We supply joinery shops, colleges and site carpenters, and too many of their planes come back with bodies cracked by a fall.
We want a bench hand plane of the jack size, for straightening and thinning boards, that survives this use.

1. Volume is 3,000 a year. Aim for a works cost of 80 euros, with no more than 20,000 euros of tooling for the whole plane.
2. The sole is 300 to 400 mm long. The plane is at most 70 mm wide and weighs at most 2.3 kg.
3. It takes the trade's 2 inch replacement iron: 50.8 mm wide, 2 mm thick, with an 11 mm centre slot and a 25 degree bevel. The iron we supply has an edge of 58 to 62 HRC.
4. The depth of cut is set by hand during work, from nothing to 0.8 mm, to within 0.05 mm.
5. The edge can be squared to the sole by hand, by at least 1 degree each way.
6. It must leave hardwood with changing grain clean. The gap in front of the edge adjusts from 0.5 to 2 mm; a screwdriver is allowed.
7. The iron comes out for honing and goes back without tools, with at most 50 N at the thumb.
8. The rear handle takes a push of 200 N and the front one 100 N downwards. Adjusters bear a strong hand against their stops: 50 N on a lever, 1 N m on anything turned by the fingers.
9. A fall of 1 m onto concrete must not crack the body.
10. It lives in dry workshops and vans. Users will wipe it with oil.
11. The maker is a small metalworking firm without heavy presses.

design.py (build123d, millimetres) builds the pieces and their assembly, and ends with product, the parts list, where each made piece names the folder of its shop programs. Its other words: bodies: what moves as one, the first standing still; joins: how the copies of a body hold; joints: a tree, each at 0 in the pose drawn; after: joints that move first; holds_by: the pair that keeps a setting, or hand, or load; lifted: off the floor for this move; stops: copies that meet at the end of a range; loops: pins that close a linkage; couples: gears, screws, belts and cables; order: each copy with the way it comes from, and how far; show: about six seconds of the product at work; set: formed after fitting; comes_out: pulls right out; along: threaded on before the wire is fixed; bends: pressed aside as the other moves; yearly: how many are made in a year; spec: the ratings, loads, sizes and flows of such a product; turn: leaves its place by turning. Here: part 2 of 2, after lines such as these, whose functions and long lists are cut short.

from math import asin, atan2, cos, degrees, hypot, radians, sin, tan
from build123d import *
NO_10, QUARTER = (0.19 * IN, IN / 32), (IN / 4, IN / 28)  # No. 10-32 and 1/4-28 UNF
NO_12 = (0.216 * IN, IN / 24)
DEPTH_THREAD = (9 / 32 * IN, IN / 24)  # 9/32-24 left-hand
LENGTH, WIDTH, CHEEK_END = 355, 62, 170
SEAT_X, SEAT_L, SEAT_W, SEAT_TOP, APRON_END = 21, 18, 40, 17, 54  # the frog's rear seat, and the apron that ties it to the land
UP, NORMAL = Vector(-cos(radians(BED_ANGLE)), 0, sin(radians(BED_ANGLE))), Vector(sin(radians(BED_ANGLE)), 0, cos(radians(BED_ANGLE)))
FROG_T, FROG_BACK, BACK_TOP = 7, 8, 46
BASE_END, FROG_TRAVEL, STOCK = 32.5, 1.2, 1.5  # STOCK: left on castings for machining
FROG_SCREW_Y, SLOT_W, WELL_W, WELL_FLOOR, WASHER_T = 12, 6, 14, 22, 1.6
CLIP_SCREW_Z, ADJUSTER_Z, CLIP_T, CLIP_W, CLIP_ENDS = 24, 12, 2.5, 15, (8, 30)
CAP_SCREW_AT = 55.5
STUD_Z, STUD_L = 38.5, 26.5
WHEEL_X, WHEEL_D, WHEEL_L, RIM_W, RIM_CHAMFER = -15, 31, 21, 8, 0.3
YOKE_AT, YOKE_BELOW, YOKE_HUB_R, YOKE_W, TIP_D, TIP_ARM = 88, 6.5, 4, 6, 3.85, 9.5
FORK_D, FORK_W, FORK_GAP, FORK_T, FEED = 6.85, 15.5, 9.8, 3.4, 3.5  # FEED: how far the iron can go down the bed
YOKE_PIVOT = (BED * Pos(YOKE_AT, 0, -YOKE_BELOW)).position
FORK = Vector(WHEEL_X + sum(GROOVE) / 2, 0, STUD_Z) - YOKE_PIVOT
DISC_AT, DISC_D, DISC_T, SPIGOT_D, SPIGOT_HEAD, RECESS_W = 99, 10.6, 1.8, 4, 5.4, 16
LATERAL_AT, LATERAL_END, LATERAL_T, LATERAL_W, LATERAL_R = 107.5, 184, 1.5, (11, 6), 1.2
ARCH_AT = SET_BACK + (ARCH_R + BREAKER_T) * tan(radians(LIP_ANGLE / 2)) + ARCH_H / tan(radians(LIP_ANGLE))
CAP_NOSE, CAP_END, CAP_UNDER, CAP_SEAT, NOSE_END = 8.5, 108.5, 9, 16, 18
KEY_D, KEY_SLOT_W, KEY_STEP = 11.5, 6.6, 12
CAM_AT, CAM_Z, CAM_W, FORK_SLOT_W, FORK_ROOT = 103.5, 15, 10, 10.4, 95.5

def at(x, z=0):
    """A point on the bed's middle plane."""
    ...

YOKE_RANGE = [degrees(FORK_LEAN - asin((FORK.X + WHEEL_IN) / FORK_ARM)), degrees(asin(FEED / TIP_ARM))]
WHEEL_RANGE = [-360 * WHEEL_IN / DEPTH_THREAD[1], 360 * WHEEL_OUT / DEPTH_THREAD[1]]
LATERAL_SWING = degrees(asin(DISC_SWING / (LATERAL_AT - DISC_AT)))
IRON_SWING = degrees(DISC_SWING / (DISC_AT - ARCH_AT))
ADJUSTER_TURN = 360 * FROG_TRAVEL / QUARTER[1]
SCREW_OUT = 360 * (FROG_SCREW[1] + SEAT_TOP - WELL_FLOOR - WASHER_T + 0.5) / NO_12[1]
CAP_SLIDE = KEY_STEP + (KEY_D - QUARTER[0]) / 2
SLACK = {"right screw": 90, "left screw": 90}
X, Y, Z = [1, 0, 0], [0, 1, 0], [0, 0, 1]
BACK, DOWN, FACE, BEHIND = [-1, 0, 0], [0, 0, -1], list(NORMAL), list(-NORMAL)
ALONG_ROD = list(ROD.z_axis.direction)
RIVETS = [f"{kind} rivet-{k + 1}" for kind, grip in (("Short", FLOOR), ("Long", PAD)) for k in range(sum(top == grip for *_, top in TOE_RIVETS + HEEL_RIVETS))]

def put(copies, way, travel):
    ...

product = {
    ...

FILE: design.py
    # The yoke pin grips by its own spring, the leaf rivet by its grooves, the cam pin by 0.03 of interference; the stud's root is set in thread locker
    "joins": [["Yoke pin-1", "Frog-1", "press"], ["Cam pin-1", "Lever cap-1", "press"], ["Leaf rivet-1", "Lever cap-1", "press"], ["Lateral disc-1", "Lateral lever-1", "stake"],
              ["Depth stud-1", "Frog-1", "glue"]],

    "joints": [
        *[{"name": name, "type": "screw", "on": "body", "moves": name, "at": [SEAT_X, y, SEAT_TOP], "axis": Z, "pitch": NO_12[1], "range": [0, SCREW_OUT], "comes_out": True}
          for name, y in (("right screw", -FROG_SCREW_Y), ("left screw", FROG_SCREW_Y))],
        # The adjusting screw is turned with an offset driver, between frog and tote
        {"name": "adjuster", "type": "screw", "on": "body", "moves": "adjuster", "at": [FROG_BACK, 0, ADJUSTER_Z], "axis": X, "pitch": QUARTER[1], "range": [-ADJUSTER_TURN, ADJUSTER_TURN], "after": SLACK},
        {"name": "mouth", "type": "slide", "on": "body", "moves": "frog", "at": [SEAT_X, 0, SEAT_TOP], "axis": X, "range": [-FROG_TRAVEL, FROG_TRAVEL], "after": SLACK,
         "holds_by": ["Frog washer-1", "Frog-1"]},  # gap 0.3 to 2.7; at the finest, the chipbreaker meets the mouth's front when the edge is 1 deep
        {"name": "wheel", "type": "screw", "on": "frog", "moves": "wheel", "at": [WHEEL_X, 0, STUD_Z], "axis": X, "pitch": -DEPTH_THREAD[1], "range": WHEEL_RANGE, "lifted": True},
        {"name": "yoke", "type": "hinge", "on": "frog", "moves": "yoke", "at": list(YOKE_PIVOT), "axis": Y, "range": YOKE_RANGE, "lifted": True},
        {"name": "lateral", "type": "hinge", "on": "frog", "moves": "lateral", "at": at(LATERAL_AT), "axis": FACE, "range": [-LATERAL_SWING, LATERAL_SWING],
         "holds_by": ["Lateral rivet-1", "Lateral lever-1"]},
        {"name": "cutter", "type": "turn-slide", "on": "frog", "moves": "cutter", "at": at(ARCH_AT), "axis": list(UP), "about": FACE, "lifted": True,
         "range": {"slide": [-FEED, -TIP_ARM * sin(radians(YOKE_RANGE[0]))], "turn": [-IRON_SWING, IRON_SWING]}, "holds_by": ["Leaf spring-1", "Chipbreaker-1"]},
        {"name": "cap", "type": "slide", "on": "frog", "moves": "cap", "at": at(CAP_SCREW_AT, CAP_SEAT), "axis": list(UP), "range": [0, CAP_SLIDE], "after": {"cam": 90},
         "holds_by": ["Cap screw-1", "Lever cap-1"]},
        # Cam and cap are drawn just touching; a tenth of a turn more on the cap screw bends the cap 0.2 and gives the clamp its force
        {"name": "cam", "type": "hinge", "on": "cap", "moves": "cam", "at": at(CAM_AT, CAM_Z), "axis": Y, "range": [0, 110], "holds_by": ["Cam lever-1", "Leaf spring-1"]},
    ],
    "stops": [
        {"joint": "wheel", "at": WHEEL_RANGE[0], "between": ["Depth wheel-1", "Frog-1"]},
        {"joint": "wheel", "at": WHEEL_RANGE[1], "between": ["Breaker screw-1", "Frog-1"]},
        *[{"joint": "lateral", "at": s * LATERAL_SWING, "between": ["Lateral lever-1", "Frog-1"]} for s in (-1, 1)],
        *[{"joint": "mouth", "at": s * FROG_TRAVEL, "between": ["Frog-1", "Frog screw-1"]} for s in (-1, 1)],
        {"joint": "cam", "at": 0, "between": ["Cam lever-1", "Leaf spring-1"]},
    ],
    "loops": [
        {"between": ["frog", "adjuster"], "at": [FROG_BACK - CLIP_T / 2, 0, ADJUSTER_Z], "axis": X, "type": "slot", "along": Z},
        {"between": ["yoke", "wheel"], "at": list(YOKE_PIVOT + FORK), "axis": X, "type": "slot", "along": Z},
        {"between": ["cutter", "lateral"], "at": at(DISC_AT, DISC_T / 2), "axis": FACE, "type": "slot", "along": list(UP)},
    ],
    "couples": [{"follows": "cutter.slide", "drive": "yoke", "ratio": -FEED / YOKE_RANGE[1], "between": ["Chipbreaker-1", "Yoke-1"]}],
    "spec": {
        "size": [LENGTH, WIDTH, None], "grams": 2000,
        "work": [{"drive": "wheel", "by": "finger", "out": "cutter.slide", "travel": 4.4, "newtons": 240}],
        "loads": [{"on": "Tote-1", "newtons": 200, "way": X, "at": [-92, 0, 70]}, {"on": "Knob-1", "newtons": 100, "way": DOWN},
                  {"joint": "lateral", "newtons": 50}, {"joint": "cam", "newtons": 50}, {"joint": "wheel", "newton_metres": 1}],
    },
    "bends": [["Leaf spring-1", "Cam lever-1"]],
    "order": [
        put("Shell-1", Z, 50), put("Toe plate-1, Heel plate-1", Z, 50), put(", ".join(RIVETS), DOWN, 15),  # the body is ground at this stage, not before
        put("Adjusting screw-1", BACK, 20),
        {"group": "tote bolt", "steps": [put("Tote rod-1", ALONG_ROD, 10), put("Barrel nut-1", ALONG_ROD, 20)]},  # the rod is driven by its nut
        put("Tote-1", Z, 30), put("@tote bolt", ALONG_ROD, 120), {"put": ["Toe screw-1"], "path": [[0, 0, 15], [0, -25, 0]]},
        put("Knob rod-1", Z, 15), put("Knob-1", Z, 60), put("Barrel nut-2", Z, 20),
        {"group": "lateral lever", "steps": [put("Lateral lever-1", FACE, 10), put("Lateral disc-1", FACE, 10)]},
        {"group": "wheel and yoke", "steps": [put("Depth wheel-1", BACK, 10), put("Yoke-1", Z, 15)]},
        {"group": "frog", "steps": [put("Frog-1", Z, 10), put("@lateral lever", FACE, 10), put("Lateral rivet-1", FACE, 15), put("Frog clip-1", DOWN, 25), put("Clip screw-1", BACK, 12),
                                    put("@wheel and yoke", BEHIND, 25), put("Yoke pin-1", Y, 35),
                                    put("Depth stud-1", BACK, 35)]},  # screwed through the wheel, and tightened on its shoulder by its slot, with 2 N m
        put("@frog", Z, 60), put("Frog washer-1, Frog washer-2", Z, 30), put("Frog screw-1, Frog screw-2", Z, 40), put("Cap screw-1", FACE, 15),
        {"group": "cutter", "steps": [put("Chipbreaker-1", FACE, 10), put("Iron-1", BEHIND, 10), put("Breaker screw-1", BEHIND, 10)]},
        put("@cutter", FACE, 30),
        {"group": "cap", "steps": [put("Lever cap-1", FACE, 10), put("Cam lever-1", FACE, 25), put("Cam pin-1", Y, 25), put("Leaf spring-1", BEHIND, 10), put("Leaf rivet-1", BEHIND, 10)]},
        {"put": ["@cap"], "path": [list(UP * KEY_STEP), list(NORMAL * 30)]},
    ],
    "show": [
        {"move": {"cam": 90}, "seconds": 0.8}, {"move": {"cam": 0}, "seconds": 0.8}, {"move": {"wheel": 1440}, "seconds": 2, "steady": True},
        {"move": {"lateral": 15}, "seconds": 0.6}, {"move": {"lateral": -15}, "seconds": 0.8}, {"move": {"lateral": 0}, "seconds": 0.5}, {"move": {"wheel": 0}, "seconds": 1},
    ],
}
